**Hand-over note: foldable camera quadcopter**

The importer we visited sells to hobby pilots and families. They want a foldable camera quadcopter that goes into a jacket pocket and films walks, gardens and parties. They expect 100,000 a year. Handset, charging lead and pocket case come from them.

**What it must do**
- Hover for 12 minutes on one charge, carrying only its own cameras.
- Send live 720p video to a phone over 2.4 GHz. The pilot turns the view in flight from straight ahead to straight down.
- Hold its place indoors, where there is no satellite signal.
- Let the pilot tell nose from tail at dusk.

**Size and mass**
- Folded, it must go into their case, which is 150 × 95 × 75 mm inside.
- Open, with the rotors turning, no more than 330 × 280 mm, so that it can fly in a living room.
- Flying mass at most 200 g.

**Handling**
- It folds and opens by hand, without tools and with nothing taken off. No more than 5 N at the end of an arm.
- It must not fold itself in flight or on landing.
- The battery is changed by hand and charges outside the aircraft from their lead, which has a micro-USB B plug.

**Loads**
- 10 N from fingers at a motor, pushing an open arm against its stop.
- A hard landing with 10 N on a single point of the landing gear.
- 5 N forward against the landing gear, as when it catches in grass.

**Surroundings**
- Indoors, and outdoors in dry, calm weather. They don't ask for rain protection.

# The design

**Twelve minutes, and what they do to the rotors**

I start with hover, because the battery and rotors set the size of everything else. I rate the aircraft at 150 g. Adding up the pieces gives nearer 168 g, so until one is weighed I size the thrust for the heavier figure, 1.65 N.

For a given thrust, ideal hover power falls as rotor diameter grows. I take blades that sweep 113 mm and budget 20 W at the battery. Rotors of 80 mm would need about 1.4 times as much, 28 W. Twelve minutes at 20 W is 4 Wh. One lithium cell of 3.7 V and 1,800 mAh holds 6.7 Wh, so hover uses 60 % and the rest covers climbing, ageing and cut-off. A 1,200 mAh cell holds 4.4 Wh and would leave almost nothing. Two cells in series would need balancing and a step-up charger in the pack, so I stay with one.

Brushed motors have brushes that wear, so I buy 1303 brushless outrunners of 4,300 rpm/V, with the blades straight on the bell. Such a motor gives 2.2 mN·m per ampere. Hover takes 1.8 A, or 4.0 mN·m. The controller limits the winding to 3.3 A, or 7.3 mN·m, which is within the motor's 3.5 A. Full throttle gives about 0.73 N per rotor, 2.9 N in all, 1.8 times the heavier weight. Two 1.5 × 4 × 2 mm ball bearings carry each shaft.

**Getting 113 mm rotors into a pocket**

The motors stand 180 mm apart across and 139 mm along, so the swept outline is 293 × 252 mm. Folded, the front motors lie beside the tail. A rigid propeller there would stick out about 50 mm behind the body or far to the side. Each blade therefore turns on its own shoulder screw: rotation throws it straight, and for stowing it lies back along its arm. The blades are glass-filled nylon, moulded in two hands. At 12,300 rpm (1,288 rad/s) a blade of about 0.8 g, centred 26 mm out, pulls on its screw with 0.0008 × 0.026 × 1,288² = 35 N. Among families such blades can cut fingers or an eye, so it must come with guards that clip on for flying near people and come off for folding. That need is missed: the model has no guards yet, and that holds up its release. Their clip, their clearance from the blades, their mass and what they take from the hover time have to be worked out.

The front arms fold back and the rear arms fold forward, 115° each, so they must pass one another. Open, the rotor planes are only 10 mm apart in height, while arm, motor and blade screws stack up to 22 mm. On upright pivots the rear motors would hit the front arms. Setting the planes further apart would make the whole aircraft taller. I lean all four pivots 7° forward instead. A rear motor then moves 113 mm forward as it folds and sinks 14 mm, and a front motor rises as much. The pods lean back by the same 7°, so the rotors stand upright when open, apart from 2.5° of inward cant. The price is a fixed sequence: rear arms fold first and open last.

**Hinges that stay open**

Each hub turns on a 4.6 mm acetal pin between two plates, and a single screw from above draws the stack together. A steel coil spring pushes an acetal slider into a V notch in the hub's rim. A moulded ABS spring finger would be simpler, but it would sit loaded for years and relax. The notch lies 4° past the stop, so the slider stays on its flank and presses the arm home. With 20 N on a flank 50° from the slider's line and a 4.3 mm lever, that is 20 / sin 50° × 4.3 = 112 N·mm.

Because the pivots lean, thrust tries to fold a front arm: 0.73 N × sin 7° × 66 mm = 6 N·mm. The motor's reaction adds about 7 N·mm at full throttle, and the detent gives far more than both. A landing is harsher. 10 N on one leg gives 10 × sin 7° × 71 mm = 87 N·mm, and all three together 87 + 6 + 7 = 100 N·mm. A spring of 11 N would hold only 11 / sin 50° × 4.3 = 62 N·mm and leave the rest to friction in the loaded hinge. I won't rely on that, so the spring is wound from 0.6 mm wire: at 8.9 N/mm, pressed in by 2.25 mm, it gives the 20 N.

The arms are ABS troughs, open below and closed by a screwed cover. Walls are mostly 1.1 mm, but 2.9 mm at the neck, where the section shrinks to 9.4 × 7 mm. Plain bending gives about 7 MPa there with 10 N sideways at the motor, well below ABS's yield of about 40 MPa. The front covers carry the legs; two feet on the belly hold up the tail.

**A body made of layers**

Belly, chassis, battery bay and canopy stack upward, and the layers also form the hinges. Belly and chassis enclose the rear hubs; chassis and bay enclose the front ones. At 100,000 a year I have the plastic pieces injection moulded, all but the die-cut hinge shims and foam pads, so most walls stay near 1.1 mm and faces are drafted. Side slides are needed only for the detent bores and the holes in the camera head. Shells are ABS, and lenses and arm windows milky polycarbonate. Pins, sliders and the tilt link are acetal, which runs well against ABS.

The battery slides in from behind onto two contact blades and latches with a 0.8 mm barb, which I expect about 4 N on a thumb tab to free. Its micro-USB socket is in the pack's front wall, so it can be reached only with the pack out. The motor board lies in the belly over five vent slots, and the flight board sits above the battery.

**Turning the view**

A servo on the tilt axis would push the lens off the middle or widen the nose. I put a 2 g servo behind the head and join them with a parallel link on 5 mm cranks, which work from 45° before square to 45° past it. The head then follows the servo one to one through 90°. A small torsion spring takes up the play and asks 2.7 N·mm at most; the servo is rated at 10. A bought WiFi module serves the 720p camera, and a downward optical-flow camera holds position.

**Wires and assembly**

Three motor wires and two lamp wires run inside each arm, round the pivot in a groove under the hub, and into a loop that takes the folding. A sleeve on the motor wires, too thick for the hub, keeps pulls off their joints. Flat leads join the cameras to the WiFi module.

Arms, camera unit and battery are built separately. Into the belly go downward camera, WiFi module, camera unit, motor board and rear arms. Then come chassis, nose lamps, front arms, bay, flight board, canopy and blades; the battery slides in last. Four screws from below free the canopy for service, and a blade comes off with one.

**Check against the brief**

- Hover, 12 minutes: met on paper without guards, with 60 % of the charge.
- 720p live video: the camera is rated for it; picture and range over the bought WiFi module are to be tested.
- View ahead to down: met, 90°. There is no stabiliser, so the picture moves with the aircraft.
- Holding place indoors: to be tested.
- Nose from tail at dusk: to be tested. The tail lenses look mostly upward and show least from below. So the rear arms' windows face backward, with red lamps, and the front arms' forward, with white ones.
- Folded size: met, about 130 × 85 × 68 mm without guards, for a case of 150 × 95 × 75 mm.
- Open size: met, 293 × 252 mm without guards, where 330 × 280 mm is allowed. With them it is to be checked; they may reach 14 mm past the blades.
- Mass: met, 150 g rated and 168 g by adding up, without guards. With them it is to be weighed; 32 g is left for all four.
- Folding by hand: no tools, and nothing comes off but the guards, if they are on; the importer has yet to agree to that. An 11 N spring would take up to 2.4 N at the motor, so I estimate up to 2.4 × 20 / 11 = 4.4 N with this one; to be tested.
- Staying open: met in flight. On a 10 N landing straight down the detent holds on paper, with 112 N·mm against 100 N·mm; to be tested.
- Battery change and charging: met; the pack slides out by hand and has its own micro-USB B socket.
- 10 N at a motor: to be tested against the 7 MPa estimate.
- 10 N landing and 5 N forward on a leg or a rear foot: strength to be tested. Knocked backward, as when it lands drifting forward, the arm folds. That is a miss, since it must not fold on landing; will the importer accept it? Unless they do, the front hinges need a lock that fingers release.
- Dry, calm weather: met; motors and vents are open.

I accept some weak spots. A whole hand's force on an arm, or a fall from height, would break it. At full throttle the battery connector carries 4 × 3.3 + 0.7 = 13.9 A. Beside a lithium cell that is too close to the limit of a 15 A one, so I buy one for 20 A. One I don't accept is a blade screw that lets go. The 35 N pulls about 2 mm above the bell, which is 70 N·mm on an M1.6 thread. If the clamped shoulder doesn't take that, the thread's root sees about 440 MPa, about as much as its plain steel stands. So the clamp has to be worked out, or a harder steel chosen, and the blade screws need a spin test before anyone flies it near people.

design.py (build123d, millimetres) builds the pieces and their assembly, and ends with product, the parts list, where each made piece names the folder of its shop programs. Its other words: bodies: what moves as one, the first standing still; joins: how the copies of a body hold; joints: a tree, each at 0 in the pose drawn; stops: copies that meet at the end of a range; loops: pins that close a linkage; followers: pushed along until they touch; springs: their two ends; cables: drawn only; order: each copy with the way it comes from, and how far; show: about six seconds of the product at work; limbs: a latch, tab or flap that bends as part of its piece; yearly: how many are made in a year; spec: the ratings, loads, sizes and flows of such a product; aside: pushed off its place meanwhile; drives: what moves each axis; tools: tool points with their payload; balances: it walks, flies, swims or balances. Part 1 of 3:

FILE: design.py
"""Folding camera quadcopter with four brushless motors and one lithium cell."""

import functools
import math

from build123d import *


# ---- General. The body is laid out square to its arm pivots; TRIM leans it into its standing pose.
TRIM = 7  # the pivots lean forward, so that the rear arms fold under the front ones
WALL = 1.1
DRAFT, CORE_DRAFT = 0.7, 0.55
BOSS_D, PILOT_D, PILOT_DEPTH = 3.6, 1.35, 4.6  # for 1.7 mm thread-forming screws
SCREW_HOLE_D, WELL_D = 2.0, 3.7  # clearance for their shank and head

# ---- Arm hinges
PIVOT_X, FRONT_PIVOT_Y, REAR_PIVOT_Y = 24, -26.8, 35.2
FRONT_HUB_Z, REAR_HUB_Z = 38.8, 15.8
HUB_R, HUB_H, HUB_PLAY, SHIM_T = 6.2, 7, 0.2, 0.3
PIN_D, PIN_BORE_D, SHIM_D = 4.6, 4.8, 11.6
CAP_L, CAP_W, CAP_T, SHELF_T, PLATE_T, EAR_T = 11, 5.6, 1, 1.2, 1.2, 2
CAP_SEAT_D, CAP_RIB_D, CAP_CRUSH = 4.7, 0.8, 0.1  # ribs on the pin's root are crushed in the shelf, and hold it until its screw is in
FOLD = 115
DETENT_H, DETENT_NOSE_R, DETENT_Z, DETENT_PLAY = 3, 1.5, 5.35, 0.1
DETENT_BORE, DETENT_TUBE_X, DETENT_WEB = (5.6, 3.1), 17, 0.6  # the bore's width and height at its blind end
DETENT_LEG, DETENT_HOOK, DETENT_BARB, DETENT_OUT = 8, 6.6, 0.45, 0.3  # without an arm, the barbs let the pin out by DETENT_OUT
DETENT_ROOM, DETENT_ROOT, DETENT_TIP = 0.5, 0.6, 0.5  # the legs clear the spring by more than their barbs give; bevelled tips gather it and the roots centre it
NOTCH_R, NOTCH_FLANK, NOTCH_FLOOR = 4.5, 54, 3.7  # a V in the hub's rim
DETENT_PAST = 4  # each notch lies 0.47 mm past its stop, twice the play of pin and hub, so that the pin stays on the flank and presses the arm home
SPRING_D, SPRING_WIRE, SPRING_COILS, SPRING_FREE, SPRING_L = 2.8, 0.6, 12, 12.55, 10.3  # 20 N seated, 29 N on the rim
DETENT_SEAT_X = DETENT_WEB + SPRING_L
DETENT_SEATED_R = (NOTCH_R * math.sin(math.radians(NOTCH_FLANK)) + DETENT_NOSE_R) / math.sin(math.radians(NOTCH_FLANK - DETENT_PAST))  # from the pivot to the middle of the nose
DETENT_L, DETENT_LIFT = PIVOT_X - DETENT_SEATED_R - DETENT_SEAT_X, HUB_R + DETENT_NOSE_R - DETENT_SEATED_R

# ---- Arms, along their own x from the pivot
ARM_L, ARM_OFFSET, ARM_SWEEP = 75.8, 4.2, 26.4
POD_D, POD_ROOM_D, POD_POCKET_D = 17.6, 14.3, 14.6
MOTOR_CANT = 2.5  # inward, along the arm
RIM_Z = {"front": 12.1, "rear": 8.5}
NECK_HALF, BEAM_HALF, SIDE_LEAN = 4.7, 5.4, 1.2
NECK_Y, KNUCKLE_X = ARM_OFFSET + NECK_HALF, 2.1
NECK_WALL, NECK_END, NECK_ROOM_X = 2.9, 28.6, 9.6  # the walls are thicker from the hub to there
LINTEL_T, LINTEL_X = 2.6, (24, 62)  # the front arms are the landing gear: their wall is this thick round the window
ARM_ROWS = {  # x, half width, bottom, top, chamfer
    "front": [(5, NECK_HALF, 0, HUB_H, 1), (15, NECK_HALF, 0, HUB_H, 1), (18.4, BEAM_HALF, -1.9, 8.7, 1.9), (ARM_L - 4, BEAM_HALF, 1.5, 12.4, 1.9)],
    "rear": [(5, NECK_HALF, 0, HUB_H, 1), (16.2, NECK_HALF, 0, HUB_H, 1), (17.6, 5, 0, 8.2, 1.7), (22.6, 5.2, 0, 8.3, 1.8), (25.8, BEAM_HALF, -2.8, 8.4, 1.9), (ARM_L - 4, BEAM_HALF, -2.2, 9.3, 1.9)],
}
FLARE = [(15, 0), (11, 0.2), (8, 0.7), (5.8, 1.4), (4, 2.1), (0, 1.7)]  # distance from the motor, and how much the beam widens there
WINDOW_X, WINDOW_L, WINDOW_H, WINDOW_R = 46.6, 20.6, 4.3, 1.5
FLANGE_L, FLANGE_H, FLANGE_T = WINDOW_L + 1.6, 3.9, 1  # the window's, behind the wall
COVER_SCREW_X = (WINDOW_X - 15.6, WINDOW_X + 15.6)
COVER_PLAY, COVER_WELL = 0.15, 1.5
LAMP_L, LAMP_W, LAMP_T = 24, 5, 0.8  # arm light board
WIRE_WAY_R, WIRE_WAY_H = (3.4, 5.25), 2.7  # the groove under the hub
SLEEVE_AT, SLEEVE_L, SLEEVE_D = (11, 3.75, 2.6), 4, 2.4
LEG_AT, LEG_TOP, LEG_TIP, LEG_END = (4.8, 2.1), (8.4, 6.6), (5.6, 4.4), -42.85
COLLAR_TOP, COLLAR_BORE_D, COLLAR_GAP = -5.2, 10.6, 5.2  # the front covers' spigot in the pod

# ---- Motors (z = 0 at the pod's rim) and blades
BELL_D, BELL_TOP, BASE_Z, SEAT_T = 16.6, 6.4, -2.2, 1.2
MOTOR_PCD, MOTOR_SCREW_D, MOTOR_PITCH, MOTOR_LEAD_R = 9, 1.6, 0.35, 5.2
MOTOR_HEAD_D, PLUG_WAY = 4, (6.6, 2.5)  # the screws' washer heads, and the slot in the seat
SPOKE_T, BELL_RELIEF = 2.1, 0.4
STATOR_D, STATOR_H, STATOR_Z, TUBE_D, SHAFT_D = 13, 3, 0.5, 5, 1.5
BEARING_D, BEARING_W, BEARING_Z = 4, 2, (-1.7, 2)  # 681X
BLADE_PIVOT_R, BLADE_HUB_D, BLADE_HUB_H = 4.7, 5.8, 4.7
SHOULDER_D, SHOULDER_L, BLADE_HEAD_D, BLADE_HEAD_H, BLADE_THREAD_L = 2.4, 3.7, 3.9, 1.1, 2.05
BLADE_ROWS = [  # x, leading edge y and z, trailing edge y and z, thickness
    (1.8, 2, 3.7, -2, 2.8, 1.6), (4.5, 3.6, 4, -3.6, 2.1, 1.5), (8, 5.1, 4.3, -5.3, 0.9, 1.3), (12.5, 5.9, 4.5, -6.7, 0.3, 1.2),
    (19, 5.8, 4.3, -7.9, 0.1, 1.1), (27, 5.4, 3.4, -8.4, 0.1, 1), (35, 4.6, 2.5, -7.7, 0.3, 0.95), (42, 3.6, 2.1, -6.4, 0.6, 0.9),
    (47.5, 2.7, 1.9, -4.8, 0.8, 0.9), (51.6, 2, 1.8, -3.1, 0.9, 0.9)]
BLADE_CAMBER, BLADE_PARTING = 0.045, 2.8
BLADE_NOSE, BLADE_EDGE, BLADE_POINTS = 0.9, 0.25, 12  # the nose's length, the trailing edge's thickness
BLADE_WALL, BLADE_TAIL = 0.9, 1.6  # the section stays thick enough to fill until just ahead of its trailing edge
BLADE_SWING = 128  # each way from straight, until it meets the other blade

# ---- Canopy. Half outlines run from nose to tail as (x, y, corner radius).
ROOF_X = (0, 10, 19, 26, 33)
ROOF = [(-72, 43.4, 42.9, 41.7, 40.7, 39.7), (-61, 47.3, 47, 46.1, 45.2, 44.2), (-52, 50, 49.7, 49.4, 49.1, 48.4), (-43, 52.1, 51.9, 52.1, 52.6, 52.4),
        (-33, 53.1, 53.1, 53.2, 53.6, 53.3), (-22, 53.4, 53.4, 53.2, 52.8, 52), (-10, 53.3, 53.1, 52.4, 51.1, 49.5), (2, 52.6, 52.3, 51.2, 49.8, 48),
        (15, 50.9, 50.5, 49.3, 47.8, 46), (29, 48.2, 47.8, 46.6, 45.2, 43.5), (43, 45.2, 44.7, 43.5, 42.1, 40.4), (57, 42.5, 42, 40.7, 39.3, 37.6)]
NOSE_RIM = [(3.2, -66.9, 2), (17.3, -60.2, 0), (22.2, -60.4, 2), (25.5, -56, 6), (28.5, -47.9, 20), (30.4, -38.5, 20), (30.4, -26, 0), (29.8, -12.9, 2), (20, -2.6, 0)]
NOSE_TOP = [(7.5, -46.6, 2), (17.4, -45, 0), (21.2, -46.4, 2), (24.4, -45.2, 2), (26.7, -41.4, 6), (28.1, -36.5, 10), (28.2, -25, 0), (27.6, -12.4, 2), (19.6, -3.4, 0)]
TAIL_SIDE = {  # by height
    22: [(22, -9, 0), (22.1, -4, 0), (22.2, 12, 0), (22.1, 31, 0), (21.8, 41.8, 2), (19, 48.6, 1.5), (9, 51.6, 20)],
    36.5: [(21.8, -9, 0), (21.9, -4, 0), (21.8, 12, 0), (21, 31, 0), (20.1, 41.5, 2), (17.9, 48.3, 1.5), (9, 51.3, 20)],
    55: [(20.2, -9, 0), (20, -4, 0), (17.4, 12, 0), (15.3, 31, 0), (14.2, 41, 2), (14, 47.6, 1.5), (7, 50.6, 20)]}
SHOULDER = {22: [(12, 9.6, 0), (22, 13.2, 0), (30.7, 23.5, 1.5), (30.3, 38.4, 1.5), (19, 47.2, 0), (12, 47.2, 0)],
            42: [(12, 11, 0), (21, 14.4, 0), (28.8, 28.4, 1.5), (28, 36.6, 1.5), (17, 44.6, 0), (12, 44.6, 0)]}
SHOULDER_FACET = ((21.7, 14.3, 37.1), (30, 26.4, 29.3), (21, 43.5, 34.2))
SEAM = [(-80, 43.9), (-58, 44.2), (-44, 45.5), (-36, 46.1), (-13.2, 46.1), (-10.5, 48.3), (-5.6, 48.3), (-4, 36.6), (10.2, 36.4), (11.4, 27.2), (14, 26.7), (23, 24.2), (80, 24.2)]
HOOD_PANEL = [(3.4, -70), (16, -70), (16.2, -50), (18.9, -39), (4.8, -46.6)]
HOOD_STEP, CREASE_R = 0.45, 1.2
HOOD_CREASE = [(17.8, -40.4), (19, -40), (19.9, -36.2), (23, -29.6), (22.4, -29.3), (18.8, -35.7)]  # runs aft from each hood panel
SCOOP = [(8.4, 4, 1.5), (13.4, 3.5, 2), (16.6, 5.7, 1.5), (16.9, 9.5, 4), (14.6, 15.8, 1), (7.2, 15.3, 1), (6.1, 9.3, 4)]  # before each rear lens
RELIEF, BUTTON_BAR = 0.2, (0.6, 2.2)  # the depth of creases, scoops and the bar in the power button
FRONT_LENS = [(22, -56.2, 1), (24.1, -53.4, 3), (26.6, -41.4, 0.5), (23.3, -43.4, 1), (18.6, -53.6, 1.4)]
FRONT_LENS_FLANGE = [(21.7, -56.4, 1), (24.2, -53.6, 3), (26.7, -41.3, 0.5), (22.4, -43, 1), (17.4, -53.6, 1.4)]
REAR_LENS = [(6.5, 16.6, 1.4), (14.3, 17.2, 1.4), (12.5, 41.2, 1.4), (7.6, 42.2, 1.4)]
BUTTON_Y, BUTTON_D, BUTTON_SLOT, BUTTON_TAB = 2.3, 7.8, 0.5, 3.4
BUTTON_T, BUTTON_POST_Y = 0.92, 0  # its tab is thinned from below, and its post stands forward
CANOPY_SCREWS = [(23, -40.3, 46.1), (23.5, 26, 24.6)]  # x, y, height of the head's seat
CANOPY_PILOTS = (4.5, 6.2)  # cored up to the wall, so that the skin doesn't sink
SPIGOT_H, SPIGOT_D, TOWER_D = 0.5, 5.7, 6.6

# ---- Chassis and belly, by height
SPLIT_Z = REAR_HUB_Z + HUB_H + HUB_PLAY
FLOOR_Z = SPLIT_Z + PLATE_T
BRIDGE_Z = FRONT_HUB_Z + HUB_H + HUB_PLAY
TUB = {SPLIT_Z: [(20.3, -43.2, 1.4), (20.4, -27, 0), (20.6, -6, 0), (20.7, 17.3, 0), (29.6, 24.6, 1.5), (29.6, 37.8, 1.5), (20.5, 45, 0)],
       27.3: [(20.4, -43.3, 1.4), (20.55, -27, 0), (20.9, -6, 0), (21, 12.4, 0), (30.1, 24.2, 1.5), (29.8, 38, 1.5), (20.7, 45.2, 0)],
       47: [(21, -43.7, 1.4), (21.3, -27, 0), (21.9, -6, 0), (22, 12, 0), (30.4, 24, 1.5), (30.1, 38.2, 1.5), (21, 45.5, 0)]}
BOW = {29.4: [(3, -59.4, 0), (15, -58.6, 0), (17.6, -58.9, 1.6), (19.1, -55, 0), (19.6, -48.5, 0), (19.6, -39, 0), (19.6, -27, 0), (19.6, -15.4, 1.6), (16, -12.4, 0)],
       36.8: [(3, -62.4, 0), (16, -59.1, 0), (20.4, -59.5, 1.6), (22.5, -55.4, 0), (23, -48.4, 0), (20, -39, 0), (20, -27, 0), (20, -15.3, 1.6), (16.2, -12.2, 0)],
       37.3: [(3, -62.7, 0), (16.1, -59.15, 0), (20.6, -59.55, 1.6), (22.8, -55.45, 0), (24.6, -48.3, 0), (28.6, -39, 0), (29.4, -27, 0), (29, -15.2, 1.6), (16.4, -10.6, 0)],
       40.3: [(3, -64.5, 0), (16.7, -59.5, 0), (21.9, -60, 1.6), (24.7, -55.7, 0), (27.5, -47.9, 0), (29.6, -38.6, 0), (29.8, -27, 0), (29.3, -15, 1.6), (16.6, -10.4, 0)],
       47: [(3.1, -68, 0), (17.5, -60.1, 0), (22.1, -60.3, 1.6), (25.4, -55.9, 0), (28.5, -47.8, 0), (30.1, -38.4, 0), (30.1, -27, 0), (29.5, -14.8, 1.6), (16.8, -10.2, 0)]}
BOW_LIFT = (1.1, 1.75, 1.75, 1.1, 1)
CHIN_ARCH = [(13, 31.8), (18.5, 28.4)]
BELLY_TOP = [(20.3, -43.2, 1.4), (20.4, -27, 0), (20.5, -6, 0), (20.4, 3, 0), (20.2, 17.3, 0), (20.2, 44.8, 3)]
BELLY_MID = [(19.8, -42.6, 1.4), (20, -27, 0), (20, -6, 0), (19.3, 3, 0), (19.2, 17.3, 0), (19.4, 44.4, 3)]
BELLY_KEEL = [(17.8, -40, 1.4), (18.2, -27, 0), (18, -5, 0), (16.3, 5, 0), (14, 19, 0), (14.4, 43.8, 3)]
BELLY_MID_Z, KEEL_Z = 17.2, 9.6
SHELF = {14.2: [(15, 15.4, 0), (28.6, 25.8, 2), (28.4, 37.4, 2), (21.3, 43.6, 0), (15, 43.6, 0)],
         SPLIT_Z: [(15, 13.4, 0), (29.4, 24.9, 2), (29.4, 37.7, 2), (21.9, 44.1, 0), (15, 44.1, 0)]}
BELLY_SCREW, MOTOR_PILOT = (16.3, -38), 5.7
FOOT_AT, FOOT_L, FOOT_W = (11, 39), 7, 3.4
VENT_Y, VENT_L, VENT_W, VENT_PITCH, VENTS = -3, 30, 1.3, 2.7, 5
FLOW_CAMERA_Y = 26

# ---- Camera
CAMERA_Y, CAMERA_Z = -53.5, 22
HEAD_W, HEAD_H, HEAD_FRONT, HEAD_BACK = 20, 15, 9, -5
TRUNNION_D, CRANK_R, CRANK_START, LINK_PIN_D, LINK_T = 3.2, 5, 45, 1.6, 1.2
LINK_X, LUG_T = -10.6, 1.2
HEAD_SCREWS = [(7.2, 4.7), (-7.2, -4.7)]
MODULE_Z = 0.7
BRACKET_X = (12, 16, 18.6)
BRACKET_EAR = [(-57.6, 17.1, 2.6), (-41.6, 18.5, 0.5), (-41.6, 28.6, 0.5), (-54.6, 28.3, 3), (-59.2, 23.4, 4)]
BRACKET_CHEEK = [(-56.6, 17.5, 1.4), (-41.8, 18.8, 0.4), (-41.8, 28.3, 0.4), (-52, 28, 1.4)]
SERVO_Y, SERVO_L, SERVO_W, SERVO_X, SERVO_AXIS = -35, 16.2, 8.2, (-5, 8), 4.1
SERVO_MID_Y = SERVO_Y - SERVO_AXIS + SERVO_L / 2
CUP_X, CUP_WALL, TIE_AT, TIE_SOCKET, GIMBAL_FOOT = -1, 1.3, (-27.5, 29.2), 0.8, (11.6, -28.5)  # the servo's cup, the screw between the brackets, and the one into the belly
TILT_WIRE, TILT_COIL_R, TILT_COILS, TILT_PITCH, TILT_PRELOAD = 0.3, 2.45, 6, 0.35, 120  # 1.6 N mm looking ahead, 2.7 looking down
TILT_TIP_X, TILT_COIL_X, TILT_BEND_R, TILT_LEG, TILT_HOLE_D = 8.9, 10.45, 0.45, 7.5, 1
TILT_LEAD_IN = math.degrees(math.acos(TILT_COIL_R / CRANK_R))  # from the spring's tip to the start of its coil
TILT_WRAP = 360 * TILT_COILS + (CRANK_START - TILT_LEAD_IN - 90) % 360
TILT_END_X = TILT_COIL_X + TILT_PITCH * TILT_WRAP / 360
FLEX_W, FLEX_T, FLEX_WINDOW = 6.6, 0.15, (19.5, 26.5)  # the cameras' flat leads, 21 ways at 0.3 mm

# ---- Battery and its bay
PACK_HALF, PACK_FRONT, PACK_REAR, PACK_Z, PACK_SPLIT, PACK_TOP, PACK_WALL = 16.3, -15, 48.3, FLOOR_Z, 32, 39.1, 1
PACK_PLAN = [(PACK_HALF, PACK_FRONT, 1.6), (PACK_HALF, PACK_REAR, 2), (8.6, 51.2, 12)]
CELL_W, CELL_L, CELL_T, CELL_Y, CELL_Z, CELL_VOLTS, CHARGED_VOLTS = 30, 53, 10, -6.6, 27, 3.7, 4.2
CELL_BOARD_Y, CELL_TAB_X, CELL_TAB_W, END_WALL_Y = (-9.8, -8.2), 7, 4, CELL_Y + CELL_L + 1.15
LATCH_W, LATCH_T, LATCH_ROOT, LATCH_END, LATCH_LIFT = 15, 1.9, 27, 55.5, 4.5
BARB_Y, BARB_L, BARB_H, BARB_PLAY = 42.5, 2.6, 0.8, 0.35
GUIDE_X, GUIDE_Y, GUIDE_PLAY, SILL_Y, SILL_DROP = 3.5, 29.8, 0.15, (45, 47), 0.8  # the canopy's ribs and the floor's sill lead the pack in
BAY_PLAY, BAY_END, EAR_R = 0.25, 26, 4.4
BAY_HALF, BAY_FRONT, BAY_TOP = PACK_HALF + BAY_PLAY + WALL, PACK_FRONT - 0.1 - WALL, PACK_TOP + BAY_PLAY + WALL
BLADE_PITCH, HEADER_W, HEADER_Y, CONTACT_Z = 5, 11, (-19.3, -15.4), 29  # battery connector
CONTACT_T, CONTACT_MOUTH = 0.6, 2

# ---- Boards, as (width, length, thickness), with the place of their underside
FLIGHT_BOARD, FLIGHT_AT, FLIGHT_HOLES = (31, 36, 1), (0, 6.5, 44.6), (12.8, 8.8)
MOTOR_BOARD, MOTOR_AT, MOTOR_HOLES = (34, 47, 1), (0, 4, 17.6), (14.5, 12.5)
NOSE_BOARD, NOSE_AT, NOSE_HOLE_X = (46, 7, 0.8), (0, -49, 41), 12
WIFI_BOARD, WIFI_AT, WIFI_HOLE_X, WIFI_SOCKET_X = (24.4, 24, 0.8), (0, 6, 14.4), 10, 7.6
BOARD_HOLE_D, SWITCH_Y, SWITCH_H, SWITCH_GAP = 2, BUTTON_Y - 1, 5, 0.3
BAROMETER_AT, BAROMETER_PAD = (10.5, 3.5), (7, 7, 5)
BAROMETER_ROOF, BAROMETER_SLOPE = 50.8, (-4.6, 4.6)  # the canopy's underside there
FLIGHT_SOCKETS = {"motor board": -9.8, "servo": -0.9, "WiFi": 6, "nose": 12.4}  # x, along the front edge
FLIGHT_LEAD = ("VBAT", "GND", "M2", "M3", "M1", "M4", "VSW")  # pins 1 to 7 on both boards; the motors count from the front right, by the front left and rear left
ARM_SOCKETS = {"front": (11.2, -16), "rear": (8, 24)}  # the motors', on the motor board
LAMP_SOCKET_X = {"front": 6.1, "rear": 14.3}  # the arm lamps', on the nose board and on the motor board
SIGNAL_SOCKET_X, AERIAL_Y = -10.5, 22.5
NOSE_LAMP_X, TAIL_LAMP_AT, ARM_LAMP_X = 20.5, (10, 21.8), 5


# ======== Shapes that several pieces use

def tan(degrees):
    return math.tan(math.radians(degrees))


def both(half):
    """A whole outline from its left half."""
    return [*half, *[(-x, *rest) for x, *rest in reversed(half)]]


def sides(shape):
    return [shape, shape.mirror(Plane.YZ)]


def rectangle(x0, x1, y0, y1, r=0):
    return [(x0, y0, r), (x1, y0, r), (x1, y1, r), (x0, y1, r)]


def outline(points, z=0, inset=0):
    """A closed wire through anticlockwise corners (x, y, radius), moved inward by inset."""
    corners = [Vector(p[0], p[1], z) for p in points]
    runs = []
    for k, corner in enumerate(corners):
        come, go = (corner - corners[k - 1]).normalized(), (corners[(k + 1) % len(corners)] - corner).normalized()
        corner += Vector(0, 0, 1).cross(come + go) * (inset / (1 + come.dot(go)))
        turn = math.atan2(come.cross(go).Z, come.dot(go))
        if len(points[k]) < 3 or not points[k][2]:
            runs.append([corner])
            continue
        radius = max(points[k][2] - inset * math.copysign(1, turn), 0.25)
        reach = radius * math.tan(abs(turn) / 2)
        runs.append([corner - come * reach, corner + (go - come).normalized() * (radius / math.cos(turn / 2) - radius), corner + go * reach])
    edges = []
    for run, following in zip(runs, runs[1:] + runs[:1]):
        if len(run) == 3:
            edges.append(Edge.make_three_point_arc(*run))
        edges.append(Edge.make_line(run[-1], following[0]))
    return Wire(edges)


def ruled(wires):
    return Solid.make_loft(list(wires), ruled=True)


def prism(points, root, tip, draft=DRAFT, inset=0):
    """An outline that has its size at the tip and grows toward the root."""
    return ruled([outline(points, root, inset - abs(tip - root) * tan(draft)), outline(points, tip, inset)])


def post(x, y, root, tip, d, draft=DRAFT):
    """A round boss or core pin, d across at its tip."""
    length, way = abs(tip - root), math.copysign(1, tip - root)
    plane = Plane((x, y, root), z_dir=(0, 0, way))
    return Solid.make_cone(d / 2 + length * tan(draft), d / 2, length, plane) if draft else Solid.make_cylinder(d / 2, length, plane)


def pilot(x, y, mouth, way, depth=PILOT_DEPTH):
    """The cored hole for a screw, with its lead-in."""
    return post(x, y, mouth - 0.1 * way, mouth + depth * way, PILOT_D + 0.04 - 2 * depth * tan(0.55), 0.55).fuse(post(x, y, mouth - 0.1 * way, mouth + 0.3 * way, PILOT_D, 40))


def block(x0, x1, y0, y1, z0, z1):
    return Solid.make_box(x1 - x0, y1 - y0, z1 - z0, Plane((x0, y0, z0)))


def across(profile, half=150):
    """A side profile (y, z) drawn out across the body."""
    return Solid.extrude(Face(Plane.YZ.offset(-half) * outline(profile)), (2 * half, 0, 0))


def under(plane, size=300):
    return plane * block(-size, size, -size, size, -size, 0)


def cut(*shapes):
    add(list(shapes), mode=Mode.SUBTRACT)


def pairs(x, y):
    return [(x, y), (-x, y)]


def board_holes(at, holes):
    return [(at[0] + sx * holes[0], at[1] + sy * holes[1]) for sx in (1, -1) for sy in (1, -1)]


# ======== Canopy

@functools.cache
def roof(drop=0.0, nose=0.0):
    """All that lies under the canopy's crown, lowered by drop, and by nose more under the hood."""
    wires = []
    for y, *heights in ROOF:
        crown = both([(x, y, z - drop - nose * (y < -30)) for x, z in zip(ROOF_X[1:], heights[1:])][::-1])
        crown.insert(len(crown) // 2, (0, y, heights[0] - drop - nose * (y < -30)))
        wires.append(Wire([Edge.make_spline([Vector(p) for p in crown]), *Wire.make_polygon([crown[-1], (-ROOF_X[-1], y, 15), (ROOF_X[-1], y, 15), crown[0]], close=False).edges()]))
    return Solid.make_loft(wires)


@functools.cache
def canopy_body(share=0.0):
    """The canopy's skin as a solid; share = 1 gives its inside, 0.5 the middle of its wall."""
    inset, drop = 1.02 * share, 0.7 * share
    nose = ruled([outline(both(NOSE_RIM), 34, inset - 0.15), outline(both(NOSE_RIM), 44.6 - drop, inset), outline(both(NOSE_TOP), 55.5 - drop, inset)])
    tail = ruled(outline(both(half), z - drop * (z > 22) - share * (z == 22), inset) for z, half in TAIL_SIDE.items())
    a, b, c = map(Vector, SHOULDER_FACET)
    shoulder = ruled(outline(points, z - share * (z == 22), WALL * share) for z, points in SHOULDER.items()) & under(Plane(a, z_dir=(b - a).cross(c - a)).offset(-WALL * share))
    body = (((nose + tail) & roof(1.15 * share, HOOD_STEP * share)) + sides(shoulder)).solid()
    crown = body.faces().sort_by(SortBy.AREA)[::-1].filter_by(lambda face: face.normal_at().Z > 0.7)[0]
    return body if share else body.fillet(CREASE_R, crown.edges())


@functools.cache
def under_seam():
    """All that lies under the seam between canopy and chassis."""
    return across([(SEAM[0][0], -40), (SEAM[-1][0], -40), *SEAM[::-1]])


def battery_mouth():
    return prism(rectangle(-PACK_HALF - 0.3, PACK_HALF + 0.3, 43, 70), 15, PACK_TOP + 0.3)


def lens_plug(points, play=0.0):
    return prism(points, 40, 56, 0, play)


def make_canopy():
    slot_r = BUTTON_D / 2 + BUTTON_SLOT
    switch_top = FLIGHT_AT[2] + FLIGHT_BOARD[2] + SWITCH_H
    with BuildPart() as canopy:
        add(canopy_body())
        cut(canopy_body(1), under_seam(), battery_mouth())
        cut(*sides(ruled([outline(HOOD_PANEL, 43, 0.6), outline(HOOD_PANEL, 55, -0.4)]) - roof(HOOD_STEP)))
        bar = rectangle(-BUTTON_BAR[0] / 2, BUTTON_BAR[0] / 2, BUTTON_Y - BUTTON_BAR[1], BUTTON_Y)
        cut(*sides(prism(HOOD_CREASE, 55, 51.5, 1) - roof(RELIEF)), *sides(prism(SCOOP, 54, 48, 3) - roof(RELIEF)), prism(bar, 54, 52, 1) - roof(RELIEF))
        cut(*sides(lens_plug(FRONT_LENS)), *sides(lens_plug(REAR_LENS)))
        with BuildSketch(Plane.XY.offset(48)):  # the slot that frees the power button
            with Locations((0, BUTTON_Y)):
                Circle(slot_r)
                Circle(BUTTON_D / 2, mode=Mode.SUBTRACT)
            with Locations((0, BUTTON_Y + slot_r)):
                Rectangle(BUTTON_TAB, slot_r, mode=Mode.SUBTRACT)
            with Locations(*pairs((BUTTON_TAB + BUTTON_SLOT) / 2, BUTTON_Y + slot_r)):
                Rectangle(BUTTON_SLOT, 2.2)
        extrude(amount=8, mode=Mode.SUBTRACT)
        tab = block(-(BUTTON_TAB + BUTTON_SLOT) / 2, (BUTTON_TAB + BUTTON_SLOT) / 2, BUTTON_Y, BUTTON_Y + slot_r + 1.6, 48, 56)
        cut((post(0, BUTTON_Y, 48, 56, BUTTON_D + BUTTON_SLOT, 0) + tab) & block(-9, 9, BUTTON_Y, 20, 48, 56) & roof(BUTTON_T))
        add(post(0, BUTTON_POST_Y, 52, switch_top + SWITCH_GAP, 2))
        for (x, y, seat), depth in zip(CANOPY_SCREWS, CANOPY_PILOTS):
            add(sides(post(x, y, 56, seat + WALL, BOSS_D - 0.2) & canopy_body(0.5)))
            cut(*sides(pilot(x, y, seat + WALL, 1, depth)))
        guide = prism(rectangle(GUIDE_X - 0.48, GUIDE_X + 0.48, GUIDE_Y, 54), 50, PACK_TOP + GUIDE_PLAY, CORE_DRAFT) & canopy_body(0.5)
        add(sides(guide - across([(44, PACK_TOP), (52, PACK_TOP), (52, PACK_TOP + 0.45)])))  # carry on the bay's roof to the tail
    return canopy.part


def lens_of(window, flange, lower=0.0):
    """A lens that is flush with the canopy, with a flange under the wall."""
    with BuildPart() as lens:
        add(lens_plug(window, 0.08) & canopy_body())
        add(flange & canopy_body(1))
        cut(roof(2.15 + lower, HOOD_STEP))
    return lens.part


@functools.cache
def make_front_left_lens():
    return lens_of(FRONT_LENS, lens_plug(FRONT_LENS_FLANGE, -0.2), 0.4)


@functools.cache
def make_rear_left_lens():
    return lens_of(REAR_LENS, lens_plug(REAR_LENS, -1))


def mirrored(part, about):
    with BuildPart() as other:
        add(part)
        mirror(about=about, mode=Mode.REPLACE)
    return other.part


def make_front_right_lens():
    return mirrored(make_front_left_lens(), Plane.YZ)


def make_rear_right_lens():
    return mirrored(make_rear_left_lens(), Plane.YZ)


# ======== Hinge features of the shells

def arm_place(end, side):
    """Where an arm lies when open; side is 1 on the left."""
    y, z, heading = (FRONT_PIVOT_Y, FRONT_HUB_Z, -ARM_SWEEP) if end == "front" else (REAR_PIVOT_Y, REAR_HUB_Z, ARM_SWEEP)
    return Pos(side * PIVOT_X, y, z) * Rot(0, 0, heading if side > 0 else 180 - heading)


def arm_hand(end, side):
    """1 for the arms that are modelled, -1 for their mirror images."""
    return side if end == "rear" else -side


def knuckle(y, play=0.0):
    """A point of the shoulder between hub and neck, which faces straight inboard when the arm is open."""
    return (KNUCKLE_X - play - (NECK_Y - y) * tan(ARM_SWEEP), y)


def arm_slots(end):
    """The room that the two arms of one end sweep; its edges are their stops."""
    shut = [Vector(x, ARM_OFFSET - NECK_HALF - 0.02).rotate(Axis.Z, -FOLD) for x in (HUB_R + 0.5, 36)]
    fan = [Vector(36, 0).rotate(Axis.Z, angle) for angle in (-80, -40)]
    back = [Vector(HUB_R + 0.8, 0).rotate(Axis.Z, angle) for angle in (105, 135, 165, 195, 220)]
    points = [*((p.X, p.Y) for p in shut + fan), (36, NECK_Y + 0.02), knuckle(NECK_Y + 0.02, 0.02), knuckle(HUB_R + 0.7, 0.02), *((p.X, p.Y) for p in back)]
    slot = prism(points, 14, -SHIM_T)
    return sides(arm_place(end, 1) * (slot if arm_hand(end, 1) > 0 else slot.mirror(Plane.XZ)))


def cap_outline(x, y, grow=0.0):
    return rectangle(x - CAP_W / 2 - grow, x + CAP_W / 2 + grow, y - CAP_L / 2 - grow, y + CAP_L / 2 + grow, CAP_W / 2 + grow - 0.4)


def add_cap_seats(y, hub_z):
    """Each cap's head lies in a pocket, which keeps it from turning with its screw."""
    shelf = hub_z - SHIM_T
    add(sides(prism(cap_outline(PIVOT_X, y, 1), shelf, shelf - SHELF_T - CAP_T)))
    cut(*sides(prism(cap_outline(PIVOT_X, y, 0.1), shelf - SHELF_T - CAP_T - 0.1, shelf - SHELF_T, 3)))
    cut(*sides(post(PIVOT_X, y, shelf - SHELF_T - 1, shelf + 1, CAP_SEAT_D, 0)))


def detent_cores(y, hub_z):
    """The two bores for springs and detent pins; side cores form them."""
    width, height = DETENT_BORE
    bore = prism(rectangle(-width / 2, width / 2, -height / 2, height / 2), DETENT_TUBE_X + 0.5, DETENT_WEB, CORE_DRAFT)
    return sides(Plane((0, y, hub_z + DETENT_Z), x_dir=(0, 1, 0), z_dir=(1, 0, 0)) * bore)


def add_detent_tube(y, hub_z):
    (half, low), z = (size / 2 + 1.2 for size in DETENT_BORE), hub_z + DETENT_Z
    add(prism(rectangle(-DETENT_TUBE_X, DETENT_TUBE_X, y - half, y + half), hub_z + HUB_H + HUB_PLAY + 0.3, z - low))
    cut(*detent_cores(y, hub_z))
    ends = DETENT_SEAT_X - DETENT_LEG - DETENT_LIFT - 0.3, DETENT_SEAT_X - DETENT_HOOK + DETENT_OUT
    for way in (1, -1):  # windows for the pins' barbs
        cut(*sides(prism(rectangle(*ends, *sorted((y + way * (half - 1.4), y + way * (half + 0.4)))), z - low - 0.5, hub_z + HUB_H + HUB_PLAY)))


# ======== Chassis

@functools.cache
def chassis_body(share=0.0):
    inset = WALL * share
    tub = ruled(outline(both(half), z + lift * share, inset) for (z, half), lift in zip(TUB.items(), (PLATE_T, 0.5, 1)))
    bow = ruled(outline(both(half), z + lift * share, inset) for (z, half), lift in zip(BOW.items(), BOW_LIFT))
    arch = Solid.extrude(Face(Plane.XZ * outline(both([(CHIN_ARCH[1][0], 20), *[(x + 0.3 * share, z + inset) for x, z in CHIN_ARCH[::-1]]]))), (0, -90, 0))
    return tub + (bow - arch)


def canopy_wells(grow=0.0):
    return [well for x, y, seat in CANOPY_SCREWS for well in sides(post(x, y, seat - 11, seat + grow, WELL_D + 2 * grow))]


def bracket_windows():
    """Openings in the front wall for the camera brackets, the tilt link and the camera's flat lead."""
    front, back = -47, BRACKET_EAR[2][0] + 0.2
    return [*sides(prism(rectangle(BRACKET_X[0] - 2.4, BRACKET_X[2] + 0.2, front, back), SPLIT_Z - 1, BRACKET_EAR[2][1] + 0.25)),
            prism(rectangle(-FLEX_W / 2 - 0.9, FLEX_W / 2 + 0.9, front, back), SPLIT_Z - 1, FLEX_WINDOW[1])]


def sill_ramp():
    """The room over the floor's sill, on which the pack slides in."""
    return across([(SILL_Y[0], FLOOR_Z), (SILL_Y[1], FLOOR_Z - SILL_DROP), (SILL_Y[1] + 30, FLOOR_Z - SILL_DROP), (SILL_Y[1] + 30, FLOOR_Z)]) & prism(rectangle(-17, 17, 40, 90), FLOOR_Z + 1, SPLIT_Z, 5)


def make_chassis():
    gimbal_x = BRACKET_X[0] + WALL + 0.6
    with BuildPart() as chassis:
        add(chassis_body())
        cut(chassis_body(1))
        add(sides(arm_place("front", 1) * prism(rectangle(4, 15, -NECK_Y - 1.7, -NECK_Y + 1), -2, HUB_H + 1) & chassis_body(0.4)))  # the open arms' stops
        add(under_seam(), mode=Mode.INTERSECT)
        add(sides(post(*CANOPY_SCREWS[0][:2], FRONT_HUB_Z - 1, BRIDGE_Z, TOWER_D) & chassis_body(0.4)))  # carry the bridge
        add(sides(prism(rectangle(BAY_HALF + 0.4, 23, BAY_FRONT, BAY_FRONT + 1.2), FLOOR_Z - 0.2, 31) & chassis_body(0.4)))  # locate the bay
        cut(*arm_slots("front"))
        add_cap_seats(FRONT_PIVOT_Y, FRONT_HUB_Z)
        add_detent_tube(REAR_PIVOT_Y, REAR_HUB_Z)
        for x, y, seat in CANOPY_SCREWS:  # wells for the canopy's screws, with sockets for its bosses
            add(sides(post(x, y, seat - 1.5, seat + WALL + SPIGOT_H, SPIGOT_D)))
            cut(*sides(post(x, y, seat + 3, seat + WALL, BOSS_D)), *sides(post(x, y, seat - 1, seat + 2, SCREW_HOLE_D, 0)))
        cut(*canopy_wells())
        add(prism(rectangle(-PACK_HALF, PACK_HALF, SILL_Y[0] - 0.02, SILL_Y[1]), FLOOR_Z, FLOOR_Z - SILL_DROP - 1))
        cut(sill_ramp())
        add(sides(post(*BELLY_SCREW, FLOOR_Z - 0.2, SPLIT_Z + PILOT_DEPTH + 1.1, BOSS_D)))
        cut(*sides(post(*BELLY_SCREW, SPLIT_Z - 0.1, SPLIT_Z + PILOT_DEPTH, PILOT_D, 0)))
        for x, y in pairs(NOSE_HOLE_X, NOSE_AT[1]):
            add(post(x, y, CHIN_ARCH[0][1] + 0.6, NOSE_AT[2], BOSS_D))
            cut(pilot(x, y, NOSE_AT[2], -1))
        cut(*bracket_windows())
        with BuildSketch(Plane.XY.offset(SPLIT_Z)):  # openings in the floor
            Polygon(*both([(gimbal_x, -41.6), (gimbal_x, -29), (18, -29), (18, HEADER_Y[0] - 1.25)]), align=None)
            with Locations((0, sum(HEADER_Y) / 2)):
                Rectangle(HEADER_W + 0.4, HEADER_Y[1] - HEADER_Y[0] + 0.3)
            with Locations(*pairs(ARM_SOCKETS["front"][0] + 0.3, ARM_SOCKETS["front"][1] - 1.2)):  # over the front arms' sockets
                RectangleRounded(9.2, 9.6, 1)
            with Locations((0, PACK_FRONT + 2)):
                Rectangle(BLADE_PITCH + 1.2, 6.4)
            with Locations((0, BARB_Y - (BARB_L - BARB_PLAY) / 2)):
                Rectangle(LATCH_W + 0.6, BARB_L + BARB_PLAY)
            with Locations(*pairs(PIVOT_X, REAR_PIVOT_Y)):
                Circle(PIN_D / 2 + 0.05)
        extrude(amount=PLATE_T, mode=Mode.SUBTRACT)
    return chassis.part


# ======== Belly

KEEL = Plane((0, 0, KEEL_Z)).rotated((-TRIM, 0, 0))  # level when the aircraft stands
GROUND = Plane.XY.rotated((-TRIM, 0, 0))


@functools.cache
def belly_body(share=0.0):
    inset = WALL * share
    hull = ruled([KEEL * outline(both(BELLY_KEEL), inset, 0.8 * share), outline(both(BELLY_MID), BELLY_MID_Z + 0.3 * share, inset), outline(both(BELLY_TOP), SPLIT_Z + share, inset)])
    return hull + sides(ruled(outline(points, z + 1.35 * share, inset) for z, points in SHELF.items()))


def belly_wells(grow=0.0):
    return sides(post(*BELLY_SCREW, 10, SPLIT_Z - LUG_T - WALL + grow, WELL_D + 2 * grow))


def bracket_notches():
    """For the camera brackets, with a lead-in, and for the camera's flat lead."""
    front, back, inner = -47, BRACKET_EAR[1][0] + 0.2, BRACKET_X[0] - 0.15
    notch = prism(rectangle(inner, BRACKET_X[2] + 0.2, front, back), SPLIT_Z + 1, BRACKET_EAR[1][1] - 0.3)
    return [*sides(notch + prism(rectangle(inner, inner + 2, front, back - 0.1), SPLIT_Z + 0.1, SPLIT_Z - 0.8, 35)),
            prism(rectangle(-FLEX_W / 2 - 0.9, FLEX_W / 2 + 0.9, front, back), SPLIT_Z + 1, FLEX_WINDOW[0])]


def rear_foot(inset=0.0):
    x, y = FOOT_AT
    return prism(rectangle(x - FOOT_W / 2, x + FOOT_W / 2, y - FOOT_L / 2, y + FOOT_L / 2, 1.4), 8, -6, 1, inset) - under(GROUND.offset(1.4 * inset))


def make_belly():
    inside = belly_body(0.5)
    with BuildPart() as belly:
        add(belly_body())
        add(sides(rear_foot()))
        cut(belly_body(1), *sides(rear_foot(1)))
        add(sides(prism(rectangle(15, PIVOT_X, REAR_PIVOT_Y + HUB_R + 0.2, 46), 12, SPLIT_Z) & inside))  # the open arms' stops
        cut(*arm_slots("rear"))
        add_cap_seats(REAR_PIVOT_Y, REAR_HUB_Z)
        add(sides(post(*BELLY_SCREW, 12, SPLIT_Z - LUG_T, WELL_D + 1.9) & inside))
        cut(*belly_wells(), *sides(post(*BELLY_SCREW, 15, SPLIT_Z, SCREW_HOLE_D, 0)), *bracket_notches())
        add(sides(post(*CANOPY_SCREWS[1][:2], 15, 12.7, WELL_D + 1.6)))
        cut(*sides(post(*CANOPY_SCREWS[1][:2], 12, 17, WELL_D - 0.3)))  # for the driver
        for z, depth, places in ((MOTOR_AT[2], MOTOR_PILOT, board_holes(MOTOR_AT, MOTOR_HOLES)), (WIFI_AT[2], PILOT_DEPTH, pairs(WIFI_HOLE_X, WIFI_AT[1])), (SPLIT_Z - LUG_T, MOTOR_PILOT, [GIMBAL_FOOT])):
            add([post(x, y, 4, z, BOSS_D) & inside for x, y in places])
            cut(*[pilot(x, y, z, -1, depth) for x, y in places])
        fence = rectangle(-4.3, 4.3, FLOW_CAMERA_Y - 4.2, FLOW_CAMERA_Y + 5)  # round the downward camera
        add((prism(fence, 4, 10.6, inset=-1.1) - prism(fence, 11, 4)) & inside)
        with BuildSketch(Plane.XY.offset(4)):
            with Locations((0, VENT_Y)):
                with GridLocations(VENT_PITCH, 0, VENTS, 1):
                    SlotOverall(VENT_L, VENT_W, rotation=90)
            with Locations((0, FLOW_CAMERA_Y)):
                Circle(2.2)
        extrude(amount=9.5, mode=Mode.SUBTRACT)
    return belly.part


# ======== Battery bay, with the bridge over the front hinges

def bay_tunnel(share=0.0):
    half = BAY_HALF - WALL * share
    return prism(rectangle(-half, half, BAY_FRONT - 5 + (5 + WALL) * share * (share > 0), REAR_PIVOT_Y + EAR_R + 8 * share), FLOOR_Z - share, BAY_TOP - WALL * share)


def before_bay():
    """The room in front of the bay's end wall, under the bridge."""
    return prism(rectangle(-60, 60, -80, BAY_FRONT - 0.4), FLOOR_Z - 30, BRIDGE_Z)


def bay_cutaway():
    """The roof ends here, where the canopy comes down."""
    return across([(BAY_END + 7, 31), (60, 31), (60, 50), (BAY_END - 2, 50)])


def header_notch():
    return prism(rectangle(-HEADER_W / 2 - 0.3, HEADER_W / 2 + 0.3, BAY_FRONT - 3, PACK_FRONT + 1), FLOOR_Z - 1, PACK_SPLIT + 0.4)


def make_battery_bay():
    half, (tower_x, tower_y, _) = BAY_HALF, CANOPY_SCREWS[0]
    with BuildPart() as bay:
        add(bay_tunnel())
        add(sides(prism(rectangle(11, half - 0.2, BAY_FRONT - 3, PACK_FRONT - 0.1), BAY_TOP - 0.2, BRIDGE_Z + PLATE_T)))
        cut(before_bay(), bay_cutaway())
        with BuildSketch(Plane.XY.offset(BRIDGE_Z)):  # the bridge
            with Locations((0, FRONT_PIVOT_Y)):
                SlotCenterToCenter(2 * PIVOT_X, 2 * EAR_R)
            with Locations(*pairs((10.8 + half) / 2, (FRONT_PIVOT_Y + BAY_FRONT) / 2)):
                Rectangle(half - 11.2, BAY_FRONT - FRONT_PIVOT_Y)
            with Locations(*pairs(tower_x, (tower_y + FRONT_PIVOT_Y) / 2)):  # straps to the chassis's towers
                SlotCenterToCenter(FRONT_PIVOT_Y - tower_y, 2 * EAR_R - 0.2, rotation=90)
            with Locations(*pairs(tower_x, tower_y)):
                Circle(SPIGOT_D / 2 + 0.12, mode=Mode.SUBTRACT)
        extrude(amount=PLATE_T)
        with BuildSketch(Plane.XY.offset(FLOOR_Z)):  # ears over the rear pivots
            with Locations((0, REAR_PIVOT_Y)):
                SlotCenterToCenter(2 * PIVOT_X, 2 * EAR_R - 2)
        extrude(amount=EAR_T)
        cut(bay_tunnel(1), header_notch())
        add_detent_tube(FRONT_PIVOT_Y, FRONT_HUB_Z)
        add(sides(prism(rectangle(half - 1.9, half - 0.8, FRONT_PIVOT_Y + DETENT_BORE[0] / 2 + 0.7, BAY_FRONT), BRIDGE_Z + 0.3, FRONT_HUB_Z + DETENT_Z - 2)))  # webs from tunnel to bridge
        add(sides(prism(rectangle(13, PIVOT_X + 3.9, FRONT_PIVOT_Y - 3.9, FRONT_PIVOT_Y + 3.9, 3.6), BRIDGE_Z + 0.5, BRIDGE_Z + PLATE_T + EAR_T)))
        add([prism(rectangle(-17, 17, y - 0.5, y + 0.5), BRIDGE_Z + 0.5, BRIDGE_Z + PLATE_T + WALL) for y in (FRONT_PIVOT_Y - 2.3, FRONT_PIVOT_Y + 2.3)])
        cut(*sides(post(PIVOT_X, FRONT_PIVOT_Y, BRIDGE_Z - 1, BRIDGE_Z + PLATE_T, PIN_D + 0.1, 0)))
        cut(*[post(x, y, z, z + PLATE_T + EAR_T + 1, SCREW_HOLE_D, 0) for y, z in ((FRONT_PIVOT_Y, BRIDGE_Z), (REAR_PIVOT_Y, SPLIT_Z)) for x in (PIVOT_X, -PIVOT_X)])
        for x, y in board_holes(FLIGHT_AT, FLIGHT_HOLES):
            add(post(x, y, BAY_TOP - 0.2, FLIGHT_AT[2], BOSS_D))
            cut(post(x, y, FLIGHT_AT[2] + 1, BAY_TOP - 0.4, PILOT_D, 0))
    return bay.part


# ======== Hinge pieces

PIN_L = SHELF_T + SHIM_T + HUB_H + HUB_PLAY + PLATE_T


def make_pivot_cap():
    with BuildPart() as cap:
        add(prism(cap_outline(0, 0), 0, -CAP_T, 0))
        chamfer(cap.faces().sort_by(Axis.Z)[0].edges(), 0.3)
        add(post(0, 0, 0, PIN_L, PIN_D - 0.16, 0.5))
        chamfer(cap.faces().sort_by(Axis.Z)[-1].edges(), 0.3)
        with PolarLocations((CAP_SEAT_D - CAP_RIB_D) / 2 + CAP_CRUSH, 6):
            add(post(0, 0, 0, SHELF_T - 0.5, CAP_RIB_D, 0) + post(0, 0, SHELF_T - 0.5, SHELF_T, CAP_RIB_D - tan(20), 20))
        cut(pilot(0, 0, PIN_L, -1), post(0, 0, -CAP_T, PIN_L - PILOT_DEPTH - 1.2, 2))
    return cap.part


def make_hinge_shim():
    """Self-adhesive: stuck under the hub, it shuts the wires into their groove and is the hub's thrust face."""
    with BuildPart() as shim:
        with BuildSketch():
            Circle(SHIM_D / 2)
            Circle(PIN_BORE_D / 2, mode=Mode.SUBTRACT)
        extrude(amount=SHIM_T)
    return shim.part


def make_detent_pin():
    """A flat slider, tapered like its bore; the spring bears at x = 0. Its legs straddle the spring and snap into the tube's windows."""
    side = lambda x, more=0.0: (x, DETENT_BORE[0] / 2 - DETENT_PLAY + (SPRING_L + x) * tan(CORE_DRAFT) + more)
    inner = SPRING_D / 2 + DETENT_ROOM
    with BuildPart() as pin:
        with Locations((DETENT_L, 0)):
            Cylinder(DETENT_NOSE_R, DETENT_H)
        chamfer(pin.edges().filter_by(GeomType.CIRCLE), 0.4)
        with BuildSketch(Plane.XY.offset(-DETENT_H / 2)):
            Polygon((0, 0), (DETENT_L, 0), side(DETENT_L), side(-DETENT_HOOK), side(-DETENT_HOOK, DETENT_BARB), side(-DETENT_HOOK - 0.3, DETENT_BARB),
                    side(-DETENT_LEG, -0.05), side(-DETENT_LEG, -0.05 - DETENT_TIP), (-DETENT_HOOK - 0.3, inner), (-DETENT_ROOT, inner), (0, SPRING_D / 2 + 0.1), align=None)
            mirror(about=Plane.XZ)
        extrude(amount=DETENT_H)
    return pin.part


def make_detent_spring():
    with BuildPart() as spring:
        with BuildSketch():
            Circle(SPRING_D / 2)
            Circle(SPRING_D / 2 - SPRING_WIRE, mode=Mode.SUBTRACT)
        extrude(amount=SPRING_L)
    return spring.part


# ======== Arms. The rear left and the front right one are modelled; the others mirror them.

def motor_plane(end):
    """The pod's rim: upright when the aircraft stands, but for the inward cant."""
    heading = ARM_SWEEP if end == "rear" else 180 + ARM_SWEEP
    up = Vector(0, tan(TRIM), 1).rotate(Axis.Z, -heading) - Vector(tan(MOTOR_CANT), 0, 0)
    return Plane((ARM_L, ARM_OFFSET, RIM_Z[end]), x_dir=(up.Z, 0, -up.X), z_dir=up)


def on_motor(end, x, y, z):
    return motor_plane(end).from_local_coords((x, y, z))


def underside(end, x):
    """The beam's sloping underside at x, on its middle line."""
    (x0, _, z0, *_), (x1, _, z1, *_) = ARM_ROWS[end][-2:]
    return Plane((x, ARM_OFFSET, z0 + (z1 - z0) * (x - x0) / (x1 - x0)), x_dir=(x1 - x0, 0, z1 - z0), z_dir=(z0 - z1, 0, x1 - x0))

def under_arm(end, lift=0.0):
    """All that lies under the arm's stepped underside."""
    rows = ARM_ROWS[end]
    step = [(x + 0.4 * lift, z + lift) for x, _, z, *_ in rows[-3:-1]]
    line = [(-60, lift), *step, (150, underside(end, 150).origin.Z + lift)]
    return Solid.extrude(Face(Plane.XZ.offset(-60) * outline([(-60, -90), (150, -90), *line[::-1]])), (0, -120, 0))


def beam(end, wall=0.0, stop=None):
    """The beam through its rows, or with wall its hollow, which is open below."""
    *rows, last = ARM_ROWS[end]
    first, wires = rows[-1], []
    for x, wider in [(NECK_END, 0), (stop, 0)] if stop else [(ARM_L - back, wider) for back, wider in FLARE]:
        _, half, bottom, top, edge = (a + (b - a) * (x - first[0]) / (last[0] - first[0]) for a, b in zip(first, last))
        rows.append((x, half + wider, bottom, top, edge + wider))
    for x, half, bottom, top, edge in rows:
        thick = wall + NECK_WALL - WALL if stop and x < NECK_END else wall
        side = lambda z: half - thick - (z - bottom) * tan(SIDE_LEAN)
        low, high, edge = bottom - 1 - wall, top - thick, edge - 0.5 * wall
        wires.append(Plane.YZ.shift_origin((0, ARM_OFFSET, 0)).offset(x) * outline(both([(side(low), low), (side(high - edge), high - edge), (side(high - edge) - edge, high)])))
    return ruled(wires)


def pod_cone(end, grow=0.0):
    """Leans half as much as the motor, so that it draws both along the pivot and along the leg."""
    up, low = motor_plane(end).z_dir, on_motor(end, 0, 0, -7)
    draft = up.get_angle(Vector(0, 0, 1)) / 2 + DRAFT
    mouth = Plane((low.X, low.Y, underside(end, ARM_L).origin.Z), x_dir=(1 + up.Z, 0, -up.X), z_dir=up + Vector(0, 0, 1))
    return mouth * post(0, 0, -3, 10, POD_ROOM_D + 2 * grow - 20 * tan(draft), draft)


def pod_rooms(end, grow=0.0):
    """The motor's pocket above the seat, and the room for screws and leads under it."""
    plane, top = motor_plane(end), on_motor(end, 0, 0, BASE_Z / 2)
    pocket = post(top.X, top.Y, 25, top.Z - 3, POD_POCKET_D + 2 * grow) - under(plane.offset(BASE_Z - grow))
    return pocket, pod_cone(end, grow) & under(plane.offset(BASE_Z - SEAT_T + grow))


def arm_hollow(end, share=1.0):
    """All that the core forms: beam, pod, and the lead's way round the pivot."""
    wall, grow = WALL * share, WALL * (1 - share)
    way_z = WIRE_WAY_H + grow / 2
    ring = (post(0, 0, -1, way_z, 2 * WIRE_WAY_R[1] + grow) - post(0, 0, way_z + 1, -2, 2 * WIRE_WAY_R[0] - 0.15 - grow)) & prism(rectangle(-9, 9, -9, -1), -1, way_z)
    mouth = prism([(-3.6, -1), (-9, -1), (-9, -6), (-3, -6), (-2.2, -3.3)], -1, way_z)
    entry = prism([(3.2, -1.3), (5.05, -1.3), (5.3, 0.5, 1), (7.2, 2.5, 2), (NECK_ROOM_X + 1, 2.5), (NECK_ROOM_X + 1, 4.5), (6.3, 4.5, 2.5), (3.4, 1.3, 2)], -1, way_z)
    rise = prism([(7, 2.6), (NECK_ROOM_X + 1, 2.6), (NECK_ROOM_X + 1, 4.4), (7, 4.4)], -1, way_z + 0.9)  # up over the cover's end
    tunnel = prism(rectangle(ARM_L - 13, ARM_L - 3, ARM_OFFSET - 3.6, ARM_OFFSET + 3.6), -6, RIM_Z[end] + BASE_Z - SEAT_T - 1.2 + grow)
    stop = ARM_L - POD_D / 2 - 0.2 - wall
    room = beam(end, wall, stop + 1) & prism(rectangle(NECK_ROOM_X - grow, stop - 0.1, -9, 20), -6, 13)
    return room + [ring, mouth, entry, rise, tunnel, pod_rooms(end, grow)[1]]


def window_place(end, hand=1):
    """The window's lower edge, on a front beam's forward side and a rear beam's backward side; z points out of the arm."""
    base = underside(end, WINDOW_X)
    out = Vector(0, hand, 0) + base.z_dir * tan(SIDE_LEAN)
    return Plane(Vector(base.origin.X, hand * (ARM_OFFSET + BEAM_HALF), base.origin.Z), x_dir=base.x_dir * -hand, z_dir=out)


WINDOW = [(WINDOW_L / 2, 0), (WINDOW_L / 2 - 0.7, WINDOW_H, WINDOW_R)]


def window_notch(end):
    return window_place(end) * prism(both([(WINDOW_L / 2 + 0.25, -1), (WINDOW_L / 2 - 0.62, WINDOW_H + 0.1, WINDOW_R)]), 0.6, -WALL - 0.2, 0)


def lintel():
    """Thickens a front arm's wall above the cover, and leaves a recess for the window's flange."""
    base = underside("front", WINDOW_X)
    wall = prism([(LINTEL_X[0], NECK_Y + 1), (LINTEL_X[0], ARM_OFFSET + BEAM_HALF - LINTEL_T), (LINTEL_X[1] - 5, ARM_OFFSET + BEAM_HALF - LINTEL_T), (LINTEL_X[1], NECK_Y - 0.3), (LINTEL_X[1], NECK_Y + 1)], 14, 0)
    half, top = FLANGE_L / 2 + 0.15, WALL + FLANGE_H + 0.15
    recess = window_place("front") * prism(both([(half + 0.5, -1), (half, top, WINDOW_R)]), -WALL - 0.04, -WALL - 3, 0)
    return (wall & beam("front", WALL / 2)) - under(base.offset(WALL + COVER_PLAY)) - recess


def cover_seat(end, x):
    """Height of the face on which a cover screw's head bears."""
    return underside(end, x).origin.Z + COVER_WELL


@functools.cache
def arm_of(end):
    plane, (pocket, _) = motor_plane(end), pod_rooms(end)
    lamp, mouth = underside(end, WINDOW_X), (HUB_R + 0.3 - NOTCH_R) * tan(NOTCH_FLANK)
    notch = [(NOTCH_R, 0, 0.8), (HUB_R + 0.3, -mouth), (HUB_R + 0.3, mouth)]
    with BuildPart() as arm:
        add(post(0, 0, -1, HUB_H, 2 * HUB_R - 0.1))
        add(prism([knuckle(0), (5.5, 0), (5.5, NECK_Y), knuckle(NECK_Y)], -1, HUB_H, SIDE_LEAN, HUB_H * tan(SIDE_LEAN)))
        add(beam(end) - (post(plane.origin.X, plane.origin.Y, 20, 0, BELL_D + 1) - under(plane)))
        add(plane * post(0, 0, -14, 0, POD_D - 0.2))
        cut(under_arm(end), pocket, arm_hollow(end))
        if end == "front":
            add(lintel())
        cut(window_notch(end))
        for x, way in zip(COVER_SCREW_X, (1, -1)):  # bosses for the cover, with forks for the light board
            tip = cover_seat(end, x) + 1
            fork = prism(rectangle(*sorted((x, x + way * 5.2)), ARM_OFFSET - 1.45, ARM_OFFSET + 1.45), 16, tip + 0.6)
            slit = prism(rectangle(*sorted((WINDOW_X - way * (LAMP_L / 2 + 0.15), x + way * 6)), ARM_OFFSET - 0.5, ARM_OFFSET + 0.5), -4, 15) & under(lamp.offset(WALL + LAMP_W + 0.15))
            add((post(x, ARM_OFFSET, 16, tip, BOSS_D - 0.2) + fork - slit) & beam(end, WALL / 2))
            cut(pilot(x, ARM_OFFSET, tip, 1))
        for k in range(3):
            hole = on_motor(end, *tuple(Vector(MOTOR_PCD / 2, 0).rotate(Axis.Z, 120 * k))[:2], BASE_Z - SEAT_T / 2)
            cut(post(hole.X, hole.Y, hole.Z - 1.5, hole.Z + 1.5, MOTOR_SCREW_D + 0.3, 0))
        shaft, leads = (on_motor(end, x, 0, BASE_Z - SEAT_T / 2) for x in (0, -MOTOR_LEAD_R))
        cut(post(shaft.X, shaft.Y, shaft.Z - 1.5, shaft.Z + 1.5, 3.6, 0))
        cut(Pos(leads) * prism(rectangle(-PLUG_WAY[1] / 2, PLUG_WAY[1] / 2, -PLUG_WAY[0] / 2, PLUG_WAY[0] / 2, 0.7), -1.5, 1.5, 0))  # passes the motor's plug and sleeve
        cut(post(0, 0, -1, HUB_H + 1, PIN_BORE_D - 0.14, 0.5), post(0, 0, -0.1, 0.3, PIN_BORE_D - 0.05, 40))
        for angle in (180 - ARM_SWEEP - DETENT_PAST, 180 - ARM_SWEEP + FOLD + DETENT_PAST):  # detent notches, open and folded, with a lead-in for the pin
            cut(Rot(0, 0, angle) * prism(notch, HUB_H + 1, NOTCH_FLOOR), Rot(0, 0, angle) * prism(notch, HUB_H + 0.1, HUB_H - 0.55, 40, -0.04))
    return arm.part


def make_front_right_arm():
    return arm_of("front")


def make_rear_left_arm():
    return arm_of("rear")


def make_front_left_arm():
    return mirrored(arm_of("front"), Plane.XZ)


def make_rear_right_arm():
    return mirrored(arm_of("rear"), Plane.XZ)


def leg_place():
    """Under the pod's outer edge, with y pointing inward."""
    return motor_plane("front").location * Pos(*LEG_AT) * Rot(0, 0, 90 + math.degrees(math.atan2(LEG_AT[1], LEG_AT[0])))


def leg(inset=0.0):
    """The front leg along the motor's axis, or with inset its core."""
    levels = [(LEG_TOP, -8 + 2 * inset, 2.6), (LEG_TIP, LEG_END + 1.4 * inset, 1.7)]
    shape = ruled(outline(rectangle(-w / 2, w / 2, -t / 2, t / 2, r), z, inset) for (w, t), z, r in levels)
    return leg_place() * (shape if inset else shape.fillet(0.9, shape.faces().sort_by(Axis.Z)[0].edges()))


def cover_wells(end, grow=0.0):
    return [post(x, ARM_OFFSET, cover_seat(end, x) - 3, cover_seat(end, x) + grow, WELL_D - 0.2 + 2 * grow, 9) for x in COVER_SCREW_X]
